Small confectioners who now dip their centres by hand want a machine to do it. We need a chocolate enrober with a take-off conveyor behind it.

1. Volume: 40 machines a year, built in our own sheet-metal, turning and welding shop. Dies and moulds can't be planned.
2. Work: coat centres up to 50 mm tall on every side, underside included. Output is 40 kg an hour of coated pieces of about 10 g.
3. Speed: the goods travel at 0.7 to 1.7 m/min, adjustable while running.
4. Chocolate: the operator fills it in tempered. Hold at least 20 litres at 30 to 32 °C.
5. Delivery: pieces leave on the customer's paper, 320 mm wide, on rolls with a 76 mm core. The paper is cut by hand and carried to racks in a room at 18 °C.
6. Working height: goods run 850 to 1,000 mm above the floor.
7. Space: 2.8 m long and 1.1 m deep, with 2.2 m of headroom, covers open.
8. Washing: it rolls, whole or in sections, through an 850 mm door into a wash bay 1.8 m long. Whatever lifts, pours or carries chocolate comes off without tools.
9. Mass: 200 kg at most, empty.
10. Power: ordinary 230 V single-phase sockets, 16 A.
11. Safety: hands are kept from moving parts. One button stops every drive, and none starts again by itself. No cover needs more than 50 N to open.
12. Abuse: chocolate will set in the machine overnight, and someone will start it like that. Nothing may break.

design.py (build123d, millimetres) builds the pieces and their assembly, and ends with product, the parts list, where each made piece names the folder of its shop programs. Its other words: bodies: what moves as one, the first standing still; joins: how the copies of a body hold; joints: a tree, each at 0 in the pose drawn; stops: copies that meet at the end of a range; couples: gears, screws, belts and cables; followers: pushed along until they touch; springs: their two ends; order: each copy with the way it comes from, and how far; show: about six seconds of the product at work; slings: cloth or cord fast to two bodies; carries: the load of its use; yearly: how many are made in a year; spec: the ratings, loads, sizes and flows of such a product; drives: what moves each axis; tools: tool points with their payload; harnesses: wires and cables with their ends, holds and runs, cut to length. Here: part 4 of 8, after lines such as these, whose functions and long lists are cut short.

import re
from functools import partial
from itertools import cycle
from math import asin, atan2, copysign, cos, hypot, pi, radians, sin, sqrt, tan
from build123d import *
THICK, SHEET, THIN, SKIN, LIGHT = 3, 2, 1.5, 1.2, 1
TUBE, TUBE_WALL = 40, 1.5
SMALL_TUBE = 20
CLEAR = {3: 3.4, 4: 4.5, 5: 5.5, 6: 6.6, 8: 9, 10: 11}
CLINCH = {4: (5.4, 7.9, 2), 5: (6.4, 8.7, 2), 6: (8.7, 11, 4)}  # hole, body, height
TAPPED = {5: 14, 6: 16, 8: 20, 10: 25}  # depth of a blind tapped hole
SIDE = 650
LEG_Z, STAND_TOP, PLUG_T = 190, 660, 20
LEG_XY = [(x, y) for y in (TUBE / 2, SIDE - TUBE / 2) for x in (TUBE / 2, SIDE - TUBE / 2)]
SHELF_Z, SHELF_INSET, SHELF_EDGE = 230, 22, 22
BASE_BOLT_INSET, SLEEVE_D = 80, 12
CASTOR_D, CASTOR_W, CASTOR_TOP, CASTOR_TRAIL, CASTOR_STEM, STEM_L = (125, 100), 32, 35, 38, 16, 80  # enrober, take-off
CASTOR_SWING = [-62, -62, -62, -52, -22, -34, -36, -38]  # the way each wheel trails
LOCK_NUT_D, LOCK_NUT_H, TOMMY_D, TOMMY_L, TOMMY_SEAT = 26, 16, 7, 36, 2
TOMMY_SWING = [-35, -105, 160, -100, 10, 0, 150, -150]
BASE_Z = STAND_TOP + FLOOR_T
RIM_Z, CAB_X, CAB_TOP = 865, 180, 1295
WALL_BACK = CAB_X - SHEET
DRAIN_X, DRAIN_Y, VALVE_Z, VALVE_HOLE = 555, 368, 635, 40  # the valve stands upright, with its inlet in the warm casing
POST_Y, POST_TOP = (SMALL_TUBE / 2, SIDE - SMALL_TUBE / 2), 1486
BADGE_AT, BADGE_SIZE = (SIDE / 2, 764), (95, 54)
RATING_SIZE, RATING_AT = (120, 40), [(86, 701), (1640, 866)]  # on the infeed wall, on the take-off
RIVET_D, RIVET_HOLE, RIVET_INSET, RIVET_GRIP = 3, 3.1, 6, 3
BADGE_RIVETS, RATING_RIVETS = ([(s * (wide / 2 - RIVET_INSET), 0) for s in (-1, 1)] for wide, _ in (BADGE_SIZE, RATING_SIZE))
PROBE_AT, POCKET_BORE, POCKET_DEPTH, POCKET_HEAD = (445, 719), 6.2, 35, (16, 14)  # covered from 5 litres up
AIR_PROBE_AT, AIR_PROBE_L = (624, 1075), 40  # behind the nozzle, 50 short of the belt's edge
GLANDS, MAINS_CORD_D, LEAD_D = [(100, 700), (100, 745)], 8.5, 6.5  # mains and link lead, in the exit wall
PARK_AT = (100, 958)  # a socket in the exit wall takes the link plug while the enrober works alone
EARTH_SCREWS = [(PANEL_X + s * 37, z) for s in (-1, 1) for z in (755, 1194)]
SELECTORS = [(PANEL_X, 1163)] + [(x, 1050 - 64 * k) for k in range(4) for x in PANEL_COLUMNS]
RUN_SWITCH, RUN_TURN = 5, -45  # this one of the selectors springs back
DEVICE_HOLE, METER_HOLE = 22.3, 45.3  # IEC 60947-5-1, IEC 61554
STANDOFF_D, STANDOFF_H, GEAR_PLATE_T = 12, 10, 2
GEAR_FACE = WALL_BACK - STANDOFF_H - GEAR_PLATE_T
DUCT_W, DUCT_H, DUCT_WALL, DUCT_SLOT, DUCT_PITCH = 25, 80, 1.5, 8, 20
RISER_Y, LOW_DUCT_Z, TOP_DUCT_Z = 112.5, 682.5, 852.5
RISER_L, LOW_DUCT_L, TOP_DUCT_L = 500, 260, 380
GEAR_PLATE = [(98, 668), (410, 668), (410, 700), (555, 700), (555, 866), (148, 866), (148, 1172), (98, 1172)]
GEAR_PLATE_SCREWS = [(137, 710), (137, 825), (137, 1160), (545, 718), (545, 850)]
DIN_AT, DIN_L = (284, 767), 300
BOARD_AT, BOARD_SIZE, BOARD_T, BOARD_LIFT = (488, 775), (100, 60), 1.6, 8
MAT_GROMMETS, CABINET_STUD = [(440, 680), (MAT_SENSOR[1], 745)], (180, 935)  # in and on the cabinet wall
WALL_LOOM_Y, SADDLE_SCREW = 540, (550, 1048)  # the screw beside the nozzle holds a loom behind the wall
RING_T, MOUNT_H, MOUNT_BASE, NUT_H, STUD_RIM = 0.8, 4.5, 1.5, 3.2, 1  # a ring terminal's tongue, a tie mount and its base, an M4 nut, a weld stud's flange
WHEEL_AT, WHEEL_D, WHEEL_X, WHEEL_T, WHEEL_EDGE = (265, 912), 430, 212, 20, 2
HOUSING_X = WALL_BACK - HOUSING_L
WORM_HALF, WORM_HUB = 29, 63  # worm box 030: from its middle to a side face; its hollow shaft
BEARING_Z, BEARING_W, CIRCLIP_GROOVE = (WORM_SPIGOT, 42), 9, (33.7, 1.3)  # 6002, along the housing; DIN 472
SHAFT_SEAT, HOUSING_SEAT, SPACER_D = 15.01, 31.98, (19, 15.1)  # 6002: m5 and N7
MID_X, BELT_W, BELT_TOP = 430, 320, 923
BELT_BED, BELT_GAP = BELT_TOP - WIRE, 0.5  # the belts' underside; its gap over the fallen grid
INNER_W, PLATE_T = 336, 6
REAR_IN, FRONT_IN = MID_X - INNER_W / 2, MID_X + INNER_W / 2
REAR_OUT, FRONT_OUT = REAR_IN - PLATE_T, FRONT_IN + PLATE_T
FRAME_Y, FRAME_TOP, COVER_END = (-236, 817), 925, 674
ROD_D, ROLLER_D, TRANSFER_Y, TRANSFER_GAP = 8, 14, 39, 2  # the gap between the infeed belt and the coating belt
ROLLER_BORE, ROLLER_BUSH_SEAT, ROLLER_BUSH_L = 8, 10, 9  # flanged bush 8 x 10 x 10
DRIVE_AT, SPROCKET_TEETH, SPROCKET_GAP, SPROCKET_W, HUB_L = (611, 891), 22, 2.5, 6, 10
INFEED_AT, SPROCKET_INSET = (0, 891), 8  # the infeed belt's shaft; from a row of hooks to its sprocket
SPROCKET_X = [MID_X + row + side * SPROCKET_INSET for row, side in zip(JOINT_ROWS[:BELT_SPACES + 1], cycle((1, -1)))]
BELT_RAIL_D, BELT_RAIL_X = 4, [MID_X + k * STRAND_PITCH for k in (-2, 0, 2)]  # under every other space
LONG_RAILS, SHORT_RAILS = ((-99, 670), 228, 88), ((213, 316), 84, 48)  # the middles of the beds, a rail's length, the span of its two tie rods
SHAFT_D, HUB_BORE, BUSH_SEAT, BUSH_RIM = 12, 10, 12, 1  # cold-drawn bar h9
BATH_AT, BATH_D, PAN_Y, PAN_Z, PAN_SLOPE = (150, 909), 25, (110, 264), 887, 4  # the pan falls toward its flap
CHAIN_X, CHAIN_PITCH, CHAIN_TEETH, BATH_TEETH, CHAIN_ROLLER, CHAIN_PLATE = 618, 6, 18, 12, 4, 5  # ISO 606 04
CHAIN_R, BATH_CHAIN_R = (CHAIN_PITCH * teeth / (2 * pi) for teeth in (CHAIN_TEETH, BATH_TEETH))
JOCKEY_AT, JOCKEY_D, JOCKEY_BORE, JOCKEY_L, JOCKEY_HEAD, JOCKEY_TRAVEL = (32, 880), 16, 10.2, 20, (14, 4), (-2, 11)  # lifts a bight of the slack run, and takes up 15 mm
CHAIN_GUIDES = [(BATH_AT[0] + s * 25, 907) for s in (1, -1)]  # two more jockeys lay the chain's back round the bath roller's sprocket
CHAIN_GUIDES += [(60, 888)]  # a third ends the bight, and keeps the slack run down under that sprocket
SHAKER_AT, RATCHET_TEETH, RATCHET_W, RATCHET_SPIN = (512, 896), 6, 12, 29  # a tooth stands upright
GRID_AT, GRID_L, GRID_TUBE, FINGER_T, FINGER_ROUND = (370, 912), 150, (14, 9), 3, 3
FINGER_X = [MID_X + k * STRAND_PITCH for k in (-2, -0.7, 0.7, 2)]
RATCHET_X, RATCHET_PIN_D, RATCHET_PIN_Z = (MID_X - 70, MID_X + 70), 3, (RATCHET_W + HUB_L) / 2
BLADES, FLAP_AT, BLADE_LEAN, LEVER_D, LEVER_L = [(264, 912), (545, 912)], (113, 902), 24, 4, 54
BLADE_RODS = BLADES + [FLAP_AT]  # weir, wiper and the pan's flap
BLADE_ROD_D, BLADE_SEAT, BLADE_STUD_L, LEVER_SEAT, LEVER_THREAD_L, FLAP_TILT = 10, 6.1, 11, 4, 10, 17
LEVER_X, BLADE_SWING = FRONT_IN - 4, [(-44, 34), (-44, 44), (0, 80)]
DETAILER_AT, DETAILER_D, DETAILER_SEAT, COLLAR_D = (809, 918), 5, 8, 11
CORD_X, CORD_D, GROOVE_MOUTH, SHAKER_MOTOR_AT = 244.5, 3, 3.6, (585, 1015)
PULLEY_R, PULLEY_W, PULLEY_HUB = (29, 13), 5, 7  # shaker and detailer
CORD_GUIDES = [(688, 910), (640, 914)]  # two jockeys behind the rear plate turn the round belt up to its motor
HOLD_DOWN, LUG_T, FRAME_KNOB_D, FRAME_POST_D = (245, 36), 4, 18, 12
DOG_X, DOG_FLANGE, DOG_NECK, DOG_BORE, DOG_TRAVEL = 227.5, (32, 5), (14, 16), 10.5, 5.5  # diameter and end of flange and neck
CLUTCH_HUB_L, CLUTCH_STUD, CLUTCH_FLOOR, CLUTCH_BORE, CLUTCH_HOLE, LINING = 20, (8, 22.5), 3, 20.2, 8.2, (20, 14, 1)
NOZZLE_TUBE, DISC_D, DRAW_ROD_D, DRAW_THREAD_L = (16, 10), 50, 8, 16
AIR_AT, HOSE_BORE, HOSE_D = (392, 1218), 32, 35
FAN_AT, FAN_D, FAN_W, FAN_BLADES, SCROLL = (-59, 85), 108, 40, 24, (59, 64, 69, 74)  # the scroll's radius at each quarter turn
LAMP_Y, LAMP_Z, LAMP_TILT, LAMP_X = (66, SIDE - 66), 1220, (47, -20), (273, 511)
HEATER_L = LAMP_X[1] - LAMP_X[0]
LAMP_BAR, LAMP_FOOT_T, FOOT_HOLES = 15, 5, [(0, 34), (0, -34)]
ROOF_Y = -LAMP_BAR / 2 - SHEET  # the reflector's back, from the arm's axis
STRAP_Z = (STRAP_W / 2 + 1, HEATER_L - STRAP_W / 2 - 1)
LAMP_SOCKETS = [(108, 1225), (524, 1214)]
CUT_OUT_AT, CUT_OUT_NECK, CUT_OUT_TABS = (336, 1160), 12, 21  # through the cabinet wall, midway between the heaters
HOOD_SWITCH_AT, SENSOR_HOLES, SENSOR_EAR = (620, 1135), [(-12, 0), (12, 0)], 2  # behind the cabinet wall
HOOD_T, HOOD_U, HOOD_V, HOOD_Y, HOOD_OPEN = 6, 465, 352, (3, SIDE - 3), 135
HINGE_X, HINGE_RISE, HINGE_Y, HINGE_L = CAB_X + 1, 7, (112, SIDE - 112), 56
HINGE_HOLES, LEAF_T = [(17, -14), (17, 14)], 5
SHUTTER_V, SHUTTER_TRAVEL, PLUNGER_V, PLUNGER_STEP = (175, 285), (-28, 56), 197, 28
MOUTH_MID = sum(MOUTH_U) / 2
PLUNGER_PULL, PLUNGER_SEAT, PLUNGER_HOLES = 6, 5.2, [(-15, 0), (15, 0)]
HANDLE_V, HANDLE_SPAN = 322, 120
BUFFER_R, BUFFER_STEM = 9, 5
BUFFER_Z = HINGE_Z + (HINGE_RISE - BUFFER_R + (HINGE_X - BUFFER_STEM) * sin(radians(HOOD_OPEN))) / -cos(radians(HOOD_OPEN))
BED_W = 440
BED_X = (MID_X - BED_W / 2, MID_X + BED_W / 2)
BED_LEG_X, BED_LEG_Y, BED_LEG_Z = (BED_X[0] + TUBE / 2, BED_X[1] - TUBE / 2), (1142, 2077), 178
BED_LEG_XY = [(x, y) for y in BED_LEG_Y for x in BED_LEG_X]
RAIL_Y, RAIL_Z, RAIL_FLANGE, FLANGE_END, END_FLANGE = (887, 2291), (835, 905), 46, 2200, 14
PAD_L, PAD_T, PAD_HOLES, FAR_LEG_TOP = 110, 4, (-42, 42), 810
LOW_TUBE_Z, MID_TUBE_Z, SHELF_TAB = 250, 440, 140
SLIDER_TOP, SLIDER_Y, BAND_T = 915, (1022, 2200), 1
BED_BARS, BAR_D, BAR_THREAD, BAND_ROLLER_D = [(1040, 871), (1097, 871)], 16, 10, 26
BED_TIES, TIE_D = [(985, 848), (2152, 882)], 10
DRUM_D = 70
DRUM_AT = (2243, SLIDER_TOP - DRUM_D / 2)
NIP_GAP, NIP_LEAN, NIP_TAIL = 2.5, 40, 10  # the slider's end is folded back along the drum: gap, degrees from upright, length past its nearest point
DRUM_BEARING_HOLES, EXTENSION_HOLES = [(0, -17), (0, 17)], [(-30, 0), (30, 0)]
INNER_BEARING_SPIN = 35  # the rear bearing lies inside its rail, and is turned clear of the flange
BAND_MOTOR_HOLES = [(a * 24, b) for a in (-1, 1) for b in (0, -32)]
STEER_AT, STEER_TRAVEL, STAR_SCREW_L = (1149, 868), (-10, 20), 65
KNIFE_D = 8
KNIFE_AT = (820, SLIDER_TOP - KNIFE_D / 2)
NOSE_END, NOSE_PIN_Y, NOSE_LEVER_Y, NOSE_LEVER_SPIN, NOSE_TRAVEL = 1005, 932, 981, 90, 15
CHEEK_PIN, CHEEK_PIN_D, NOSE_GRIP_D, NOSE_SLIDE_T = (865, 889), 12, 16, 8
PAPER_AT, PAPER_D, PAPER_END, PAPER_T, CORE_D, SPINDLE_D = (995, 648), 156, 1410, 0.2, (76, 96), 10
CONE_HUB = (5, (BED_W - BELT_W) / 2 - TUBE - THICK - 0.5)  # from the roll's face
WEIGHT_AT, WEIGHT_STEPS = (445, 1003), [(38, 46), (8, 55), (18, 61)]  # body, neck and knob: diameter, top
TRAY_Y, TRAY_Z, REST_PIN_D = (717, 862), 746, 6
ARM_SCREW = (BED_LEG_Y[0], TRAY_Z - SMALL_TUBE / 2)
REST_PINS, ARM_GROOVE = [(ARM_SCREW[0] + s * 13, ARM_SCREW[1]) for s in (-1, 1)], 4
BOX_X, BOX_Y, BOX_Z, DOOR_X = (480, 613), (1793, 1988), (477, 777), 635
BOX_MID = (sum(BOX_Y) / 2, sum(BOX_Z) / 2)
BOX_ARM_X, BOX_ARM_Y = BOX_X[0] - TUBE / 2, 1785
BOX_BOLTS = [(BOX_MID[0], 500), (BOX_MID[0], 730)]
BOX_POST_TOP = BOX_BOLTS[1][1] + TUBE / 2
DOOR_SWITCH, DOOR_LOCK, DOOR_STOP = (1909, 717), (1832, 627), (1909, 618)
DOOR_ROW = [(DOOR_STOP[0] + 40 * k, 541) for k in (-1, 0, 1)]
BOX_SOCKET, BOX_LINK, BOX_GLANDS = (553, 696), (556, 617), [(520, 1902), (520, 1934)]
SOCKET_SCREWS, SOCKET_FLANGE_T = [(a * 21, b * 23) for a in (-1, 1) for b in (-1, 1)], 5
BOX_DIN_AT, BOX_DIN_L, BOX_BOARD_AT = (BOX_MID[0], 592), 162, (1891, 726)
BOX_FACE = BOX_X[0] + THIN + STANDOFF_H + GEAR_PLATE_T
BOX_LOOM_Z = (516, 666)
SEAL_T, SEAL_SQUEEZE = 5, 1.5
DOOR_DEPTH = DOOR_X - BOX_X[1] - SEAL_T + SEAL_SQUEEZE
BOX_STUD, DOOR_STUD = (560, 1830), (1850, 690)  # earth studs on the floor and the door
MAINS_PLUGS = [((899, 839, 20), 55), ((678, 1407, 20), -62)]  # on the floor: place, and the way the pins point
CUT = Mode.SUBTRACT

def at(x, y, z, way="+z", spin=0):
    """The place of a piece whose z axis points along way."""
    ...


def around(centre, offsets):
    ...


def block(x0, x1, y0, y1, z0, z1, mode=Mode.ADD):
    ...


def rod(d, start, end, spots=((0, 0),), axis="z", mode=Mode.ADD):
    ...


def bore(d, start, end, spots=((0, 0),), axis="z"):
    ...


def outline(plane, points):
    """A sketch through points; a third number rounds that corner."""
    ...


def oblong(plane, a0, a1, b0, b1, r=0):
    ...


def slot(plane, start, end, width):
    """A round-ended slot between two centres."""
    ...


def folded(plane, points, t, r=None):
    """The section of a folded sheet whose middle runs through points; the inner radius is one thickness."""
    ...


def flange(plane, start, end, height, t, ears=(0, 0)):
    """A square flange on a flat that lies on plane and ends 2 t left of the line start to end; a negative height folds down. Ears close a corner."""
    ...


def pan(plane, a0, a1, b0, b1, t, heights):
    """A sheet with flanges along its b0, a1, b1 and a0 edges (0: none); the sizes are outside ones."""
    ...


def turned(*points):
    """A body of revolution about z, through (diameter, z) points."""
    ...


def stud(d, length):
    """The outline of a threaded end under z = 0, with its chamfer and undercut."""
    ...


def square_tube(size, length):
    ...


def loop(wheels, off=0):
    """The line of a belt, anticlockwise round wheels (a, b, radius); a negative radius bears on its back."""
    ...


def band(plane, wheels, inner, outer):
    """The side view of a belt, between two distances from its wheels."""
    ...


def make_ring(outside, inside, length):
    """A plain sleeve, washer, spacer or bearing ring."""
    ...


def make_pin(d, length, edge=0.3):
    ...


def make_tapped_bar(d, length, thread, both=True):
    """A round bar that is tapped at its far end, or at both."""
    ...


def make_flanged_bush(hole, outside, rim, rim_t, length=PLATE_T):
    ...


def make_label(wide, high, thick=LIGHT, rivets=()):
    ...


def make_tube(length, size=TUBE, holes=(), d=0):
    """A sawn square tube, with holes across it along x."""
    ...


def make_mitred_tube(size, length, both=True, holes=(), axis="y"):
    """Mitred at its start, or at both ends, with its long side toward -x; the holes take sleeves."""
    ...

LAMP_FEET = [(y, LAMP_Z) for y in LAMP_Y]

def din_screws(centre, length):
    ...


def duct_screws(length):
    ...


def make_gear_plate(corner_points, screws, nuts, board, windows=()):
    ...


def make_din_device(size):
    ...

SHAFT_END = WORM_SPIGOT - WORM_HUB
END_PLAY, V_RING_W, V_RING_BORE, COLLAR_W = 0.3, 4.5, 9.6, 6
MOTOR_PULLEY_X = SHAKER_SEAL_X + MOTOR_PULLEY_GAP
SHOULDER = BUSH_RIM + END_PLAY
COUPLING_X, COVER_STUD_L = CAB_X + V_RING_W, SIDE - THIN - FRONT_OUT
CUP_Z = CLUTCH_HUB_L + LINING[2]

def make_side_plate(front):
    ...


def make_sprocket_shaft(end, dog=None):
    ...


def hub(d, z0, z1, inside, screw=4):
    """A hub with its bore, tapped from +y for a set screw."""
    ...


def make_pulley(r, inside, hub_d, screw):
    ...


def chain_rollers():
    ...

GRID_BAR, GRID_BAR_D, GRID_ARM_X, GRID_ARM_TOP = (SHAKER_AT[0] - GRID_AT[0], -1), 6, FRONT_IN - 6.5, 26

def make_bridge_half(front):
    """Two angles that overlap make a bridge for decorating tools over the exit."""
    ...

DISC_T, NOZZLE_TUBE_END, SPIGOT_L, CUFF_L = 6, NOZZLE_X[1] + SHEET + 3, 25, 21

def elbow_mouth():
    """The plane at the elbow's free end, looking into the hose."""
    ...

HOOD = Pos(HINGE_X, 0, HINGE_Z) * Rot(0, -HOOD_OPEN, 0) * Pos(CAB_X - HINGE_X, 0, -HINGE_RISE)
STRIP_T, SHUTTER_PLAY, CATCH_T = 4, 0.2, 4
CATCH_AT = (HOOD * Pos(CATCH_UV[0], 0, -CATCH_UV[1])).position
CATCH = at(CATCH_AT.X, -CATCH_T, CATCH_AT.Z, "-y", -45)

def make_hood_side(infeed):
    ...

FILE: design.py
def make_hinge_leaf(side):
    """side -1 is the leaf on the cabinet, +1 the one on the hood."""
    middle = HINGE_L / 4 - 0.1 * side
    with BuildPart() as leaf:
        block(side * 0.5, side * 26, -HINGE_L / 2, HINGE_L / 2, -HINGE_RISE, LEAF_T - HINGE_RISE)
        bore(13.6, -HINGE_L / 2, HINGE_L / 2, axis="y")
        for y0, y1 in [(-middle, middle)] if side > 0 else [(-HINGE_L / 2, -middle), (middle, HINGE_L / 2)]:
            rod(13, y0, y1, axis="y")
            block(side * 0.5, side * 8, y0, y1, -HINGE_RISE, LEAF_T - HINGE_RISE)
        bore(5 + 0.1 * (side > 0), -HINGE_L / 2, HINGE_L / 2, axis="y")
        bore(CLEAR[5], -HINGE_RISE, 0, [(side * a, b) for a, b in HINGE_HOLES])
    return leaf.part


def make_hood_handle():
    half = HANDLE_SPAN / 2
    with BuildPart() as handle:
        with BuildLine(Plane.XZ):
            FilletPolyline((-half, 0), (-half, 40), (half, 40), (half, 0), radius=20)
        with BuildSketch():
            with Locations((-half, 0)):
                Ellipse(6.5, 9)
        sweep()
        bore(6, 0, 13, [(-half, 0), (half, 0)])
    return handle.part


def make_hood_buffer():
    with BuildPart() as buffer:
        rod(6, -5, 0)
        rod(2 * BUFFER_R, 0, BUFFER_STEM + BUFFER_R)
        fillet(buffer.edges().sort_by(Axis.Z)[-1], BUFFER_R - 0.01)
    return buffer.part


def make_catch_plate():
    x, z = CATCH_AT.X, CATCH_AT.Z
    with BuildPart() as plate:
        extrude(outline(Plane.XZ, [(3 - SMALL_TUBE, z - 34, 2), (x + 22, z - 34, 8), (x + 22, z - 4, 8), (x - 4, z + 20, 8), (x - 20, z + 20, 8), (3 - SMALL_TUBE, z - 8, 2)]), CATCH_T)
        with Locations(CATCH):
            bore(PLUNGER_SEAT, -CATCH_T, 0)
            bore(4, -CATCH_T, 0, PLUNGER_HOLES)
    return plate.part


# ================================================================ take-off
BAND_WHEELS = [(*KNIFE_AT, KNIFE_D / 2), *[(*p, BAND_ROLLER_D / 2) for p in BED_BARS], (*STEER_AT, -BAND_ROLLER_D / 2 - BAND_T), (*DRUM_AT, DRUM_D / 2)]
BAND_L, SPLICE_L = round(loop(BAND_WHEELS).length), 80  # round the loop; the fingers at each end
BAR_L, SLIDER_HALF, CHEEK_T = BED_W - 2 * SHEET, BED_W / 2 - RAIL_FLANGE - 0.2, 4
ROLL_W, BAND_ROLLER_L, SPINDLE_L = BELT_W + 10, 2 * (SLIDER_HALF - SKIN) - 1, BED_W - 2 * TUBE + 24
BAND_MOTOR_T, DRUM_SHOULDERS = 40, (SHEET + 10 + END_PLAY - BED_W / 2, BED_W / 2 - SHEET - END_PLAY)
ROLLER_TUBE_L, ROLLER_WALL, ROLLER_SEAT = BELT_W + 1, 2, (22.5, 15)  # a seat's diameter and depth
DRUM_CORE_D, DRUM_BORE, DRUM_SEAT, DRUM_CROWN, DRUM_BOSS = DRUM_D - 6, 55, (56, 20), 0.8, (26, 16)
SLIDE_HOLES = [(0, s * (NOSE_LEVER_Y - NOSE_PIN_Y) / 2) for s in (-1, 1)]


def make_bed_shelf():
    half, y0, y1 = BED_W / 2 - SHELF_INSET, BED_LEG_Y[0] + TUBE / 2, BED_LEG_Y[1] - TUBE / 2
    over = TUBE + SKIN + 0.5
    with BuildPart() as shelf:
        pan(Plane.XY, -half, half, y0, y1, SKIN, (0, SHELF_EDGE, 0, SHELF_EDGE))
        block(TUBE + 1 - BED_W / 2, BED_W / 2 - TUBE - 1, y0 - over + 2 * SKIN, y1 + over - 2 * SKIN, 0, SKIN)
        for y, side in ((y0 - over, 1), (y1 + over, -1)):  # tabs that hook over the cross tubes
            flange(Plane.XY, (-side * SHELF_TAB / 2, y), (side * SHELF_TAB / 2, y), -SHELF_EDGE, SKIN)
    return shelf.part


def make_bed_pad():
    with BuildPart() as pad:
        extrude(oblong(Plane.XY, -TUBE / 2, TUBE / 2, -PAD_L / 2, PAD_L / 2, 4), PAD_T)
        bore(CLEAR[6], 0, PAD_T, [(0, y) for y in PAD_HOLES])
    return pad.part


def make_bed_rail(front):
    """A channel whose web's outer face is x = 0."""
    web, mid = Plane.YZ.offset(-SHEET), -TUBE / 2
    bearing = [tuple(Vector(p).rotate(Axis.Z, 0 if front else INNER_BEARING_SPIN))[:2] for p in DRUM_BEARING_HOLES]
    with BuildPart() as rail:
        pan(web, *RAIL_Y, *RAIL_Z, SHEET, (-RAIL_FLANGE, 0, -RAIL_FLANGE, -RAIL_FLANGE))
        block(-RAIL_FLANGE, -END_FLANGE, FLANGE_END, RAIL_Y[1], *RAIL_Z, CUT)
        for d, spots in ((CLEAR[BAR_THREAD], BED_BARS), (CLEAR[5], BED_TIES + around(DRUM_AT, EXTENSION_HOLES if front else BAND_MOTOR_HOLES)), (18.2, [DRUM_AT]), (CLEAR[4], around(DRUM_AT, bearing))):
            bore(d, -SHEET, 0, spots, "x")
        bore(CLINCH[6][0], RAIL_Z[0], RAIL_Z[0] + SHEET, [(mid, y + dy) for y in BED_LEG_Y for dy in PAD_HOLES])
        bore(8.2, RAIL_Z[1] - SHEET, RAIL_Z[1], [(mid, STEER_AT[0])])
        bore(22, RAIL_Z[0], RAIL_Z[0] + SHEET, [(mid, STEER_AT[0])])  # lets a socket reach the stop nut
        for y, wide in ((NOSE_PIN_Y, 9.2), (NOSE_LEVER_Y, 6.2)):
            extrude(slot(Plane.XY.offset(RAIL_Z[1]), (mid, y), (mid, y + NOSE_TRAVEL), wide), -SHEET, mode=CUT)
        if front:
            bore(RIVET_HOLE, -SHEET, 0, around(RATING_AT[1], RATING_RIVETS), "x")
        else:
            mirror(about=Plane.YZ, mode=Mode.REPLACE)
    return rail.part


def make_slider_bed():
    """Under the belt its end fills the drum's in-running nip."""
    lean, reach, top = radians(NIP_LEAN), DRUM_D / 2 + NIP_GAP + SKIN / 2, SLIDER_TOP - SKIN / 2
    y, z = DRUM_AT[0] - reach * cos(lean), DRUM_AT[1] + reach * sin(lean)
    guard = [(SLIDER_Y[1], top), (y + (top - z) * tan(lean), top), (y - NIP_TAIL * sin(lean), z - NIP_TAIL * cos(lean))]
    with BuildPart() as bed:
        pan(Plane.XY.offset(SLIDER_TOP - SKIN), -SLIDER_HALF, SLIDER_HALF, *SLIDER_Y, SKIN, (0, -72, 0, -72))
        extrude(folded(Plane.YZ, guard, SKIN), BELT_W / 2, both=True)
        bore(BAR_D + 0.2, -SLIDER_HALF, SLIDER_HALF, BED_BARS, "x")
        bore(TIE_D + 0.2, -SLIDER_HALF, SLIDER_HALF, BED_TIES[1:], "x")
        extrude(slot(Plane.YZ, *around(STEER_AT, [(0, dz) for dz in STEER_TRAVEL]), BAR_D + 0.2), SLIDER_HALF, both=True, mode=CUT)
    return bed.part


def seated(inside, seat, half):
    """The inside of a tube whose ends are bored, from +z to -z."""
    d, depth = seat
    return (d, half), (d, half - depth), (inside, half - depth), (inside, depth - half), (d, depth - half), (d, -half)


def crowned(d):
    """The drum's outside; its ends taper, so that the belt seeks the middle."""
    return (d - DRUM_CROWN, -ROLL_W / 2), (d, -ROLL_W / 4), (d, ROLL_W / 4), (d - DRUM_CROWN, ROLL_W / 2)


def make_band_roller():
    half = ROLLER_TUBE_L / 2
    with BuildPart() as roller:
        turned((BAND_ROLLER_D, -half), (BAND_ROLLER_D, half), *seated(BAND_ROLLER_D - 2 * ROLLER_WALL, ROLLER_SEAT, half))
    return roller.part


def make_roller_end():
    """The roller's bearing; its collar keeps the belt on its track."""
    (d, depth), collar, rim = ROLLER_SEAT, (BAND_ROLLER_L - ROLLER_TUBE_L) / 2, BAND_ROLLER_D + 6
    with BuildPart() as end:
        turned((BAR_D + 0.2, 1 - depth), (d - 0.7, 1 - depth), (d + 0.08, 2.5 - depth), (d + 0.08, 0), (rim, 0), (rim, collar - 0.5), (rim - 1, collar), (BAR_D + 0.2, collar))
    return end.part


def make_drum_core():
    with BuildPart() as core:
        turned(*crowned(DRUM_CORE_D), *seated(DRUM_BORE, DRUM_SEAT, ROLL_W / 2))
    return core.part


def make_drum_lagging():
    with BuildPart() as lagging:
        turned(*crowned(DRUM_D), *crowned(DRUM_CORE_D)[::-1])
    return lagging.part


def make_drum_hub():
    (d, depth), (boss, out) = DRUM_SEAT, DRUM_BOSS
    with BuildPart() as end:
        turned((BAR_D, -depth), (d - 1, -depth), (d + 0.08, 2 - depth), (d + 0.08, 0), (boss, 0, 1), (boss, out - 0.5), (boss - 1, out), (BAR_D, out))
        bore(4, -boss, boss, [(0, out / 2)], "y")
    return end.part


def make_steering_axle():
    with BuildPart() as axle:
        rod(BAR_D, 8 - BED_W / 2, BED_W / 2 - 8)
        bore(8, -BAR_D, BAR_D, [(0, x - MID_X) for x in BED_LEG_X], "y")
    return axle.part


def make_star_screw():
    with BuildPart() as screw:
        with BuildSketch(Plane.XY.offset(28)):
            Circle(26)
            with PolarLocations(29, 7):
                Circle(8, mode=CUT)
        extrude(amount=14)
        turned((0, -STAR_SCREW_L), (8, -STAR_SCREW_L), (8, 0), (20, 0), (20, 9), (14, 10), (14, 28), (0, 28))
    return screw.part


def make_drum_shaft():
    start, tip, (rear, front) = -BED_W / 2 - BAND_MOTOR_T, BED_W / 2 + 10, DRUM_SHOULDERS
    with BuildPart() as shaft:
        turned((0, start), (11, start), (11.95, start + 0.5), (11.95, rear), (BAR_D, rear), (BAR_D, front), (11.95, front), (11.95, tip - 0.5), (11, tip), (0, tip))
        bore(4, -BAR_D, BAR_D, [(0, s * (ROLL_W + DRUM_BOSS[1]) / 2) for s in (-1, 1)], "y")
        block(-6, 6, 5, 7, start, -BED_W / 2 - 6, CUT)
        bore(5, start, start + TAPPED[5])
    return shaft.part


def make_drum_bearing():
    with BuildPart() as bearing:
        extrude(outline(Plane.XY, [(0, -28, 5), (16, 0, 12), (0, 28, 5), (-16, 0, 12)]), 4)
        rod(22, 0, 10)
        rod(18, -SHEET, 0)
        bore(12, -SHEET, 10)
        bore(CLEAR[4], 0, 4, DRUM_BEARING_HOLES)
    return bearing.part


def make_band_motor():
    with BuildPart() as motor:
        extrude(oblong(Plane.XY.offset(-6), -32, 32, -62, 15, 8), 6 - BAND_MOTOR_T)
        rod(12, -6, 0, BAND_MOTOR_HOLES)
        rod(48, -130, -30, [(-42, -28)], "x")
        bore(18.1, -BAND_MOTOR_T, 0)
        bore(5, -12, 0, BAND_MOTOR_HOLES)
    return motor.part


def make_band_motor_hub():
    with BuildPart() as sleeve:
        rod(18, -BAND_MOTOR_T - 1, -6)
        bore(12, -BAND_MOTOR_T - 1, -6)
        block(-4, 4, 5.02, 7, -BAND_MOTOR_T, -6)
    return sleeve.part


def make_take_off_belt():
    # An open length, threaded through the finished bed and closed there by a flush, hot-pressed finger splice
    with BuildPart() as belt:
        extrude(band(Plane.YZ, BAND_WHEELS, 0, BAND_T), BELT_W / 2, both=True)
    return belt.part


def make_nose_plate():
    with BuildPart() as plate:
        block(CHEEK_T - SLIDER_HALF, SLIDER_HALF - CHEEK_T, KNIFE_AT[0] + KNIFE_D / 2 - 0.1, NOSE_END, -THICK, 0)
    return plate.part


def make_nose_cheek():
    y = KNIFE_AT[0] + KNIFE_D / 2
    with BuildPart() as cheek:
        extrude(outline(Plane.YZ, [(y, SLIDER_TOP, 2), (y + 8, 866, 6), (RAIL_Y[0] + 10, 860, 6), (NOSE_END, 886, 4), (NOSE_END, SLIDER_TOP, 2)]), CHEEK_T)
        bore(CLEAR[6], 0, CHEEK_T, [CHEEK_PIN], "x")
    return cheek.part


def make_nose_slide():
    half = SLIDE_HOLES[1][1] + 15
    with BuildPart() as slide:
        block(SLIDER_HALF + MID_X - BED_LEG_X[1], 12, -half, half, -NOSE_SLIDE_T, 0)
        bore(6, -NOSE_SLIDE_T, 0, SLIDE_HOLES)
    return slide.part


def make_cheek_pin():
    with BuildPart() as pin:
        turned((0, -CHEEK_T), (6, -CHEEK_T), (6, 0), (CHEEK_PIN_D, 0), (CHEEK_PIN_D, 13), (CHEEK_PIN_D - 2, 14), (0, 14))
    return pin.part


def make_nose_grip():
    """Its neck seats on the slide and runs in the rail's slot."""
    with BuildPart() as grip:
        turned(*stud(6, NOSE_SLIDE_T), (9, 0), (9, SHEET + 0.3), (NOSE_GRIP_D, SHEET + 0.3), (NOSE_GRIP_D, 29), (NOSE_GRIP_D - 2, 30), (0, 30))
    return grip.part


def make_paper_bracket(front):
    y, z = PAPER_AT
    foot = BED_LEG_Y[0] - (TUBE + THICK) / 2
    with BuildPart() as bracket:
        extrude(folded(Plane.XY.offset(z - 54), [(-THICK / 2, y - 28), (-THICK / 2, foot), (TUBE - THICK, foot)], THICK), 78)
        fillet(bracket.edges().filter_by(Axis.X).group_by(Axis.Y)[0], 10)
        extrude(slot(Plane.YZ, (y, z + 0.1), (y, z + 30), SPINDLE_D + 0.2), -THICK, mode=CUT)
        if not front:
            mirror(about=Plane.YZ, mode=Mode.REPLACE)
    return bracket.part


def make_paper_cone():
    with BuildPart() as cone:
        turned((0, -22), (CORE_D[0] - 6, -22), (CORE_D[0], -12), (CORE_D[0], 0), (CORE_D[0] + 6, 0), (CORE_D[0] + 6, 5), (0, 5))
        hub(26, *CONE_HUB, SPINDLE_D)
    return cone.part


def make_paper_web():
    small, large = KNIFE_D / 2 + BAND_T + PAPER_T / 2, (PAPER_D + PAPER_T) / 2
    dy, dz = PAPER_AT[0] - KNIFE_AT[0], KNIFE_AT[1] - PAPER_AT[1]
    slope = atan2(dz, dy) + asin((large - small) / hypot(dy, dz))
    start, top = (PAPER_AT[0] - large * sin(slope), PAPER_AT[1] - large * cos(slope)), KNIFE_AT[1] + small
    with BuildPart() as web:
        extrude(folded(Plane.YZ, [start, (KNIFE_AT[0] - small / tan(slope / 2), top), (PAPER_END, top)], PAPER_T, small - PAPER_T / 2), BELT_W / 2, both=True)
    return web.part


def make_paper_weight():
    (body, shoulder), (neck, chin), (knob, top) = WEIGHT_STEPS
    with BuildPart() as weight:
        turned((0, 0), (body, 0, 1), (body, shoulder, 2), (neck, shoulder), (neck, chin), (knob, chin), (knob, top, 1), (0, top))
    return weight.part


def make_tail_tray():
    half = BED_W / 2 + SMALL_TUBE
    with BuildPart() as tray:
        pan(Plane.XY, -half, half, 0, TRAY_Y[1] - TRAY_Y[0], LIGHT, (21,) * 4)
    return tray.part


# ================================================================ take-off control box
BOX_LIP, LOCK_GRIP = 15, DOOR_X - BOX_X[1] + THIN
BOX_PLATE = around(BOX_MID, [(-80, -125), (80, -125), (80, 131), (-80, 131)])
BOX_PLATE_SCREWS = around(BOX_MID, [(y, z) for y in (-66, 66) for z in (-92, 119)])


def make_box_shell():
    x0, x1, y0, y1 = BOX_X[0] + THIN / 2, BOX_X[1] - THIN / 2, BOX_Y[0] + THIN / 2, BOX_Y[1] - THIN / 2
    with BuildPart() as shell:
        extrude(folded(Plane.XY.offset(BOX_Z[0] + THIN), [(x1, BOX_Y[0] + BOX_LIP), (x1, y0), (x0, y0), (x0, y1), (x1, y1), (x1, BOX_Y[1] - BOX_LIP)], THIN), BOX_Z[1] - BOX_Z[0] - 2 * THIN)
        bore(40.3, BOX_Y[0], BOX_Y[0] + THIN, [BOX_SOCKET], "y")
        bore(CLINCH[4][0], BOX_Y[0], BOX_Y[0] + THIN, around(BOX_SOCKET, SOCKET_SCREWS), "y")
        bore(20.2, BOX_Y[0], BOX_Y[0] + THIN, [BOX_LINK], "y")
        bore(CLINCH[6][0], BOX_X[0], BOX_X[0] + THIN, BOX_BOLTS, "x")
    return shell.part


def make_box_end(top):
    with BuildPart() as end:
        extrude(outline(Plane.XY, [(BOX_X[0], BOX_Y[0], 2 * THIN), (BOX_X[1] - 2 * THIN, BOX_Y[0]), (BOX_X[1] - 2 * THIN, BOX_Y[1]), (BOX_X[0], BOX_Y[1], 2 * THIN)]), THIN)
        flange(Plane.XY, (BOX_X[1], BOX_Y[0] + BOX_LIP + 0.3), (BOX_X[1], BOX_Y[1] - BOX_LIP - 0.3), -BOX_LIP if top else BOX_LIP, THIN)
        if not top:
            bore(16.2, 0, THIN, BOX_GLANDS)
    return end.part


def make_box_door():
    with BuildPart() as door:
        pan(Plane.YZ.offset(-SHEET), *BOX_Y, *BOX_Z, SHEET, (-DOOR_DEPTH,) * 4)
        bore(DEVICE_HOLE, -SHEET, 0, [DOOR_SWITCH, DOOR_LOCK, DOOR_STOP, *DOOR_ROW], "x")
    return door.part


def make_door_frame():
    """Lies in the door's rim and carries the seal."""
    with BuildPart() as frame:
        for inset, mode in ((SHEET, Mode.ADD), (BOX_LIP, CUT)):
            extrude(oblong(Plane.YZ, BOX_Y[0] + inset, BOX_Y[1] - inset, BOX_Z[0] + inset, BOX_Z[1] - inset, 2), SHEET, mode=mode)
    return frame.part


def make_box_seal():
    with BuildPart() as seal:
        for inset, mode in ((4, Mode.ADD), (BOX_LIP - 1, CUT)):
            extrude(oblong(Plane.YZ, BOX_Y[0] + inset, BOX_Y[1] - inset, BOX_Z[0] + inset, BOX_Z[1] - inset, 3), SEAL_T, mode=mode)
    return seal.part


def make_door_hinge(upper):
    with BuildPart() as half:
        if upper:
            rod(9.6, 0, 20)
            block(2, 16, -5, -2, 0, 20)
            bore(5.1, 0, 16)
        else:
            rod(9.6, -20, 0)
            block(-22, -2, -5, -2, -20, 0)
            rod(5, 0, 15)
    return half.part


def make_lock_housing():
    with BuildPart() as housing:
        extrude(oblong(Plane.XY, -14, 14, -18, 18, 6), 6)
        rod(22, 0.2 - LOCK_GRIP, 0)
        bore(12.1, -25, 6)
        bore(16.2, 2, 6)
    return housing.part


def make_lock_insert():
    with BuildPart() as insert:
        rod(12, -LOCK_GRIP, 2.1)
        rod(16, 2.1, 6)
        block(-4, 4, -4, 4, -LOCK_GRIP - 2.8, -LOCK_GRIP)
        block(-3.5, 3.5, -3.5, 3.5, -2, 6, CUT)
        bore(5, -LOCK_GRIP - 3, 8 - LOCK_GRIP)
    return insert.part


def make_lock_tongue():
    with BuildPart() as cam:
        extrude(oblong(Plane.XY.offset(-LOCK_GRIP), -28, 9, -9, 9, 4), -3)
        block(-4, 4, -4, 4, -LOCK_GRIP - 3, -LOCK_GRIP, CUT)
        for side in (-1, 1):  # ramps that draw the door onto its seal
            extrude(outline(Plane.YZ.offset(-12), [(side * 2, -LOCK_GRIP), (side * 9, -LOCK_GRIP), (side * 9, -LOCK_GRIP - 2.2)]), -16, mode=CUT)
    return cam.part


def make_stop_head():
    with BuildPart() as head:
        turned((0, -16), (22, -16), (22, 0), (60, 0), (60, 1.5), (30, 1.5), (30, 9), (20.2, 9), (20.2, -6), (0, -6))
    return head.part


def make_stop_button():
    with BuildPart() as button:
        turned((0, -2), (20, -2), (20, 13), (38, 13), (35, 44, 4), (0, 44))
    return button.part


def make_mains_socket():
    """CEE 7/3 panel socket under a sprung lid."""
    with BuildPart() as socket:
        extrude(oblong(Plane.XY, -26, 26, -28, 28, 6), SOCKET_FLANGE_T)
        turned((0, -28), (40, -28), (40, 0), (50, 0), (50, 12), (54, 12), (54, 19, 3), (0, 20))
        block(-16, 16, 15, 32, 5, 17)
        rod(12, -16, 16, [(32, 11)], "x")
        bore(CLEAR[4], 0, SOCKET_FLANGE_T, SOCKET_SCREWS)
    return socket.part


# ================================================================ lengths of stock, and the two hands of paired pieces
DETAILER_X, PULLEY_SCREW = CORD_X - PULLEY_W / 2, (PULLEY_W + PULLEY_HUB) / 2
FRAME_POST_H, LEVER_ROD_L, DRAW_ROD_L, PAD_STUD_L = FRAME_TOP - LUG_T - RIM_Z, LEVER_L + LEVER_SEAT - 1, NOZZLE_TUBE_END - WALL_BACK + 21, 55


def make_stand_leg():
    return make_tube(STAND_TOP - TUBE - LEG_Z - PLUG_T)


def make_end_rail():
    return make_mitred_tube(TUBE, SIDE, holes=(BASE_BOLT_INSET, SIDE - BASE_BOLT_INSET))


def make_side_rail():
    return make_mitred_tube(TUBE, SIDE)


def make_bolt_sleeve():
    return make_ring(SLEEVE_D, CLEAR[6], TUBE)


def make_tommy_pin():
    return make_pin(TOMMY_D, TOMMY_L)


def make_badge():
    return make_label(*BADGE_SIZE, THIN, BADGE_RIVETS)


def make_rating_plate():
    return make_label(*RATING_SIZE, LIGHT, RATING_RIVETS)


def make_hood_post():
    return make_tube(POST_TOP - BASE_Z, SMALL_TUBE, [BUFFER_Z - BASE_Z], 6)


def make_plate_standoff():
    return make_ring(STANDOFF_D, 5, STANDOFF_H)


def make_cabinet_plate():
    return make_gear_plate(GEAR_PLATE, GEAR_PLATE_SCREWS, RAIL_SCREWS[:2] + DUCT_SCREWS, BOARDS[0], [PROBE_AT])


def make_box_plate():
    return make_gear_plate(BOX_PLATE, BOX_PLATE_SCREWS, RAIL_SCREWS[2:], BOARDS[1])


def make_bearing_spacer():
    return make_ring(*SPACER_D, BEARING_Z[1] - BEARING_Z[0] - BEARING_W)


def make_frame_post():
    return make_tapped_bar(FRAME_POST_D, FRAME_POST_H, 5, both=False)


def make_rear_plate():
    return make_side_plate(False)


def make_front_plate():
    return make_side_plate(True)


def make_tie_rod():
    return make_tapped_bar(ROD_D, INNER_W, 5)


def make_drive_shaft():
    return make_sprocket_shaft(SIDE - 6, DOG_X)


def make_infeed_shaft():
    return make_sprocket_shaft(CHAIN_X + 2)


def make_belt_rail():
    return make_pin(BELT_RAIL_D, LONG_RAILS[1], 1.2)


def make_short_belt_rail():
    return make_pin(BELT_RAIL_D, SHORT_RAILS[1], 1.2)


def make_lever_rod():
    return make_pin(LEVER_D, LEVER_ROD_L, 0.5)


def make_grid_tube():
    """The bushes' seats are reamed in line once the grid is welded."""
    half = INNER_W / 2 - SHOULDER
    with BuildPart() as tube:
        turned((GRID_TUBE[0], -half), (GRID_TUBE[0], half), *seated(GRID_TUBE[1], (ROLLER_BUSH_SEAT, ROLLER_BUSH_L + 3), half))
    return tube.part


def make_grid_bar():
    return make_pin(GRID_BAR_D, GRID_ARM_X + FINGER_T - FINGER_X[0] + 5)


def make_shaker_pulley():
    return make_pulley(PULLEY_R[0], HUB_BORE, 20, 4)


def make_detailer_pulley():
    return make_pulley(PULLEY_R[1], DETAILER_D, 12, 3)


def make_detailer():
    return make_pin(DETAILER_D, FRONT_OUT + 9 - DETAILER_X)


def make_detailer_bush():
    return make_flanged_bush(DETAILER_D + 0.1, DETAILER_SEAT + 0.04, COLLAR_D, 1.5)


def make_rear_bridge():
    return make_bridge_half(False)


def make_front_bridge():
    return make_bridge_half(True)


def make_hose_spigot():
    return make_ring(HOSE_BORE, HOSE_BORE - 2 * THIN, SPIGOT_L)


def make_nozzle_tube():
    return make_ring(*NOZZLE_TUBE, NOZZLE_TUBE_END - CAB_X - DISC_T)


def make_draw_rod():
    return make_pin(DRAW_ROD_D, DRAW_ROD_L, 0.8)


def make_hood_infeed_side():
    return make_hood_side(True)


def make_hood_exit_side():
    return make_hood_side(False)


def make_near_leg():
    foot = BED_LEG_Z + PLUG_T
    with BuildPart() as leg:
        square_tube(TUBE, RAIL_Z[0] - PAD_T - foot)
        for d, spots in ((SLEEVE_D, [ARM_SCREW]), (REST_PIN_D, REST_PINS)):
            bore(d, -TUBE, TUBE, around((-BED_LEG_Y[0], -foot), spots), "x")
    return leg.part


def make_rest_pin():
    """Goes through a leg; the tray's arm slides over its free end."""
    return make_pin(REST_PIN_D, TUBE + ARM_GROOVE - 0.5)


def make_far_leg():
    return make_tube(FAR_LEG_TOP - BED_LEG_Z - 2 * PLUG_T)


def make_cross_tube():
    return make_tube(BED_W - 2 * TUBE)


def make_box_arm():
    return make_tube(BED_LEG_Y[1] - TUBE / 2 - BOX_ARM_Y)


def make_box_post():
    return make_tube(BOX_POST_TOP - MID_TUBE_Z - TUBE / 2, TUBE, [z - MID_TUBE_Z - TUBE / 2 for _, z in BOX_BOLTS], SLEEVE_D)


def make_pad_stud():
    return make_pin(CASTOR_STEM, PAD_STUD_L, 1.5)


def make_rear_rail():
    return make_bed_rail(False)


def make_front_rail():
    return make_bed_rail(True)


def make_bed_bar():
    return make_tapped_bar(BAR_D, BAR_L, BAR_THREAD)


def make_bed_tie():
    return make_tapped_bar(TIE_D, BAR_L, 5)


def make_nose_bar():
    return make_pin(KNIFE_D, ROLL_W)


def make_rear_paper_bracket():
    return make_paper_bracket(False)


def make_front_paper_bracket():
    return make_paper_bracket(True)


def make_paper_spindle():
    return make_pin(SPINDLE_D, SPINDLE_L)


def make_leg_bush():
    return make_tapped_bar(SLEEVE_D, TUBE, 6)


def make_tray_arm():
    return make_mitred_tube(SMALL_TUBE, ARM_SCREW[0] - TUBE / 2 - TRAY_Y[0], False)


def arm_groove():
    half = REST_PIN_D / 2 + 0.05
    return oblong(Plane.XY, -TUBE / 2 - 6, TUBE / 2 + 6, -half, half)

def make_arm_end():
    """Solid, so that its screw clamps it; the groove takes the tray's moment into the leg's two pins."""
    with BuildPart() as end:
        block(-TUBE / 2, TUBE / 2, -SMALL_TUBE / 2, SMALL_TUBE / 2, 0, SMALL_TUBE)
        extrude(arm_groove(), ARM_GROOVE, mode=CUT)
        bore(CLEAR[6], 0, SMALL_TUBE)
    return end.part


def make_tray_bar():
    return make_mitred_tube(SMALL_TUBE, BED_W + 2 * SMALL_TUBE)


def make_box_bottom():
    return make_box_end(False)


def make_box_top():
    return make_box_end(True)


# ================================================================ places
def on_wall(spot, out=0, spin=0):
    return at(CAB_X + out, *spot, "+x", spin)


def behind_wall(spot):
    return at(WALL_BACK, *spot, "-x")


def on_panel(spot):
    return at(spot[0], -SHEET, spot[1], "-y")


def on_door(spot):
    return at(DOOR_X, *spot, "+x")


def behind(place, t=SHEET):
    """The same place on the other face of a wall."""
    return place * at(0, 0, -t, "-z")


def across(spot, x=REAR_IN, spin=0):
    return at(x, *spot, "+x", spin)


def both_sides(spots, rear, front):
    """Places that look outward: all the rear ones, then all the front ones."""
    return [at(x, *spot, way) for x, way in ((rear, "-x"), (front, "+x")) for spot in spots]


def grub(place, z, tip, length=5):
    """A set screw in a hub, its tip that far from the axis."""
    return place * at(0, tip + length, z, "+y")


def in_mesh(centre, wrapped, teeth):
    """The turn of a sprocket that brings a gap under the chain's roller on its wrapped side."""
    y, z = min(chain_rollers(), key=lambda p: (Vector(p) - Vector(centre) - Vector(wrapped)).length)
    return atan2(z - centre[1], y - centre[0]) * 180 / pi % (360 / teeth)


def rail_places(middles, length):
    return [at(x, y - length / 2, BELT_BED - BELT_RAIL_D / 2, "+y") for y in middles for x in BELT_RAIL_X]


def on_rail(rail, row):
    """The place and size of each device of a row, by its tag; they stand 1 apart about the rail's middle."""
    widths = [size[0] + 1 for size in row.values()]
    return {tag: (rail * Pos(sum(widths[:k]) + (widths[k] - sum(widths)) / 2, 0, 0), size) for k, (tag, size) in enumerate(row.items())}


def devices(*tags):
    return [DEVICES[tag][0] * make_din_device(DEVICES[tag][1]) for tag in tags]


CASTORS = [at(x, y, CASTOR_D[k // 4] + CASTOR_TOP, spin=CASTOR_SWING[k]) for k, (x, y) in enumerate(LEG_XY + BED_LEG_XY)]
AXLES = [p * at(CASTOR_TRAIL, 0, -CASTOR_D[k // 4] / 2 - CASTOR_TOP, "+y") for k, p in enumerate(CASTORS)]
FEET = [(*p, LEG_Z) for p in LEG_XY] + [(*p, BED_LEG_Z) for p in BED_LEG_XY]
LOCK_NUTS = [at(x, y, z - LOCK_NUT_H, spin=a) for (x, y, z), a in zip(FEET, TOMMY_SWING)]
VALVE = at(DRAIN_X, DRAIN_Y, VALVE_Z, spin=-90)
WHEEL = across(WHEEL_AT, HOUSING_X)
WHEEL_END, DRUM_END = at(HOUSING_X + SHAFT_END, *WHEEL_AT, "-x"), at(BED_X[0] - BAND_MOTOR_T - 1, *DRUM_AT, "-x")
INFEED_SPIN, BATH_SPIN = in_mesh(INFEED_AT, (-CHAIN_R, 0), CHAIN_TEETH), in_mesh(BATH_AT, (0, -BATH_CHAIN_R), BATH_TEETH)
SPROCKETS = [across(p, x, spin) for p, spin in ((DRIVE_AT, 0), (INFEED_AT, INFEED_SPIN)) for x in SPROCKET_X]
CHAIN_SPROCKETS = [across(p, CHAIN_X, spin) for p, spin in ((DRIVE_AT, 0), (INFEED_AT, INFEED_SPIN), (BATH_AT, BATH_SPIN))]
JOCKEYS = [across(p, FRONT_OUT) for p in (JOCKEY_AT, *CHAIN_GUIDES)] + [at(REAR_OUT, *p, "-x") for p in CORD_GUIDES]
CLUTCH, DOG, MOTOR_PULLEY = across(DRIVE_AT, COUPLING_X), across(DRIVE_AT, DOG_X), across(SHAKER_MOTOR_AT, MOTOR_PULLEY_X)
CLUTCH_WASHER = CLUTCH * Pos(0, 0, CUP_Z + CLUTCH_FLOOR + LINING[2])
RATCHETS = [across(SHAKER_AT, x, RATCHET_SPIN) for x in RATCHET_X]
SHAKER_PULLEY = at(CORD_X, *SHAKER_AT, "-x", -RATCHET_SPIN)
LEVERS = [Pos(LEVER_X, *p) * Rot(-BLADE_LEAN, 0, 0) for p in BLADE_RODS]
BLADE_STUDS = [at(REAR_OUT, *p, "-x") for p in BLADE_RODS]
CUFFS = [on_wall(AIR_AT, SPIGOT_L + 1 - CUFF_L), elbow_mouth().offset(1).location * Rot(0, 180, 0)]
HEATERS = [across(foot, LAMP_X[0], tilt) for foot, tilt in zip(LAMP_FEET, LAMP_TILT)]
HEATER_CAPS = [p * Pos(0, 0, HEATER_L) * Rot(0, 180, 0) for p in HEATERS]
STRAPS = [p * at(0, ROOF_Y, z, "+y") for p in HEATERS for z in STRAP_Z]
TILT_PIVOTS = [at(CAB_X + LAMP_FOOT_T, *foot, "-x") for foot in LAMP_FEET]
FAN = behind_wall(AIR_AT) * at(0, *FAN_AT, "+x")
CUT_OUT, HOOD_SWITCH, SADDLE = on_wall(CUT_OUT_AT), behind_wall(HOOD_SWITCH_AT), at(WALL_BACK, *SADDLE_SCREW, "-x", 90)
HOOD_SIDES = [(HOOD_Y[0], "-y", -1), (HOOD_Y[1], "+y", 1)]
PLUNGERS = [HOOD * at(MOUTH_MID, y + s * (HOOD_T + SHUTTER_PLAY), -PLUNGER_V, way) for y, way, s in HOOD_SIDES] + [CATCH]
SWITCHES = [on_panel(p) for p in SELECTORS] + [on_door(DOOR_ROW[1])]
MAINTAINED = [p for k, p in enumerate(SWITCHES, 1) if k != RUN_SWITCH]
RAILS = [at(GEAR_FACE, *DIN_AT, "-x"), at(BOX_FACE, *BOX_DIN_AT, "+x")]
RAIL_SCREWS = [rail * Pos(*p, 1) for rail, length in zip(RAILS, (DIN_L, BOX_DIN_L)) for p in din_screws((0, 0), length)]
BOARDS = [at(GEAR_FACE, *BOARD_AT, "-x", 180), at(BOX_FACE, *BOX_BOARD_AT, "+x")]
DUCT_FOOT = LOW_DUCT_Z - DUCT_W / 2
RISER = at(GEAR_FACE, RISER_Y, DUCT_FOOT, "-x", 90)
LOW_DUCT, TOP_DUCT = (at(GEAR_FACE, RISER_Y + DUCT_W / 2, z, "-x", 180) for z in (LOW_DUCT_Z, TOP_DUCT_Z))
DUCT_SCREWS = [duct * Pos(*p, DUCT_WALL) for duct, length in ((RISER, RISER_L), (LOW_DUCT, LOW_DUCT_L), (TOP_DUCT, TOP_DUCT_L)) for p in duct_screws(length)]
TERMINALS, BREAKER, CONTACTOR, RELAY, SUPPLY = (37, 60, 47, 6), (18, 85, 76, 1), (18, 85, 68, 3), (22.5, 90, 100, 2), (40, 90, 88, 4)  # wide, high, deep, poles
DRIVE_CONTACTOR, FUSE_TERMINAL = (36, 85, 68, 5), (6, 60, 64, 1)  # a contactor's coil counts as its first pole
DEVICES = on_rail(RAILS[0], {"X1": TERMINALS, "PE1": TERMINALS, "N1": TERMINALS, "G1": SUPPLY, "K1": DRIVE_CONTACTOR, "K3": CONTACTOR, "V2": RELAY, "V1": RELAY, "F2": BREAKER, "F1": BREAKER})
DEVICES |= on_rail(RAILS[1], {"PE2": TERMINALS, "G2": SUPPLY, "X2": TERMINALS, "F5": FUSE_TERMINAL, "K2": CONTACTOR, "F3": BREAKER})
EARTH_STUDS = [behind_wall(CABINET_STUD), at(*BOX_STUD, BOX_Z[0] + THIN), at(DOOR_X - SHEET, *DOOR_STUD, "-x"), *[p * at(0, ROOF_Y - THIN - SHEET, STRAP_Z[0], "-y") for p in HEATERS]]
EARTH_RINGS = [p * Pos(0, 0, STUD_RIM + NUT_H) for p in EARTH_STUDS] + [at(EARTH_SCREWS[2][0], CLINCH[4][2], EARTH_SCREWS[2][1], "+y")]
MOUNTS = {  # tie mounts, whose x runs along the wires
    **{f"wall {k}": at(WALL_BACK, WALL_LOOM_Y, z, "-x", 90) for k, z in enumerate((960, 1100), 1)},
    **{f"wall {k}": at(WALL_BACK, y, 1140, "-x") for k, y in enumerate((255, 182), 3)},
    **{f"roof {k}": at(60, y, CAB_TOP - SHEET, "-z", 90) for k, y in enumerate((75, 209, 356, 470, 580), 1)},
    **{f"end {k}": at(24, SIDE - SHEET, z, "-y", 90) for k, z in enumerate((1180, 1035, 890), 1)},
    "end 4": at(70, SIDE - SHEET, 800, "-y"), "end 5": at(135, SIDE - SHEET, 755, "-y", 90), "panel": at(20, SHEET, 1195, "+y", 90), "mat": at(GEAR_FACE, 398, LOW_DUCT_Z, "-x"),
    "end 6": at(56, SIDE - SHEET, AIR_PROBE_AT[1], "-y"), "probe": at(GEAR_FACE, 524, PROBE_AT[1], "-x"), "gearbox": WHEEL * at(57, 5, -WORM_HALF, "+x"),
    **{f"plate {k}": at(BOX_FACE, BOX_MID[0] + s * 2 * DUCT_PITCH, z, "+x") for k, (s, z) in enumerate([(s, z) for z in BOX_LOOM_Z for s in (-1, 1)], 1)},
    "side 1": at(505, BOX_Y[1] - THIN, 590, "-y", 90), "side 2": at(550, BOX_Y[1] - THIN, 720, "-y"),
    "door 1": at(DOOR_X - SHEET, 1875, 640, "-x", 90), "door 2": at(DOOR_X - SHEET, 1955, 630, "-x", 90)}
GLAND_PLACES = [at(x, SIDE, z, "+y") for x, z in GLANDS] + [at(x, y, BOX_Z[0], "-z") for x, y in BOX_GLANDS]
SOCKET = at(BOX_SOCKET[0], BOX_Y[0], BOX_SOCKET[1], "-y")
CONNECTORS = [on_wall(p) for p in LAMP_SOCKETS] + [at(BOX_LINK[0], BOX_Y[0], BOX_LINK[1], "-y"), at(PARK_AT[0], SIDE, PARK_AT[1], "+y")]
PLUGS = [Pos(*p) * Rot(0, 0, a) * at(0, 0, 0, "-x", 90) for p, a in MAINS_PLUGS]
DRUM_HUBS = both_sides([DRUM_AT], MID_X - ROLL_W / 2, MID_X + ROLL_W / 2)
DRUM_BEARINGS = [across(DRUM_AT, BED_X[0] + SHEET, INNER_BEARING_SPIN), across(DRUM_AT, BED_X[1])]
BADGE, RATING_PLATES = across(BADGE_AT, SIDE), [at(RATING_AT[0][0], 0, RATING_AT[0][1], "-y"), across(RATING_AT[1], BED_X[1])]
PAD_Z = RAIL_Z[0] - PAD_T
PAD_SCREWS = [(x, y + dy) for x in BED_LEG_X for y in BED_LEG_Y for dy in PAD_HOLES]
PAPER_CONES = both_sides([PAPER_AT], MID_X - BELT_W / 2, MID_X + BELT_W / 2)
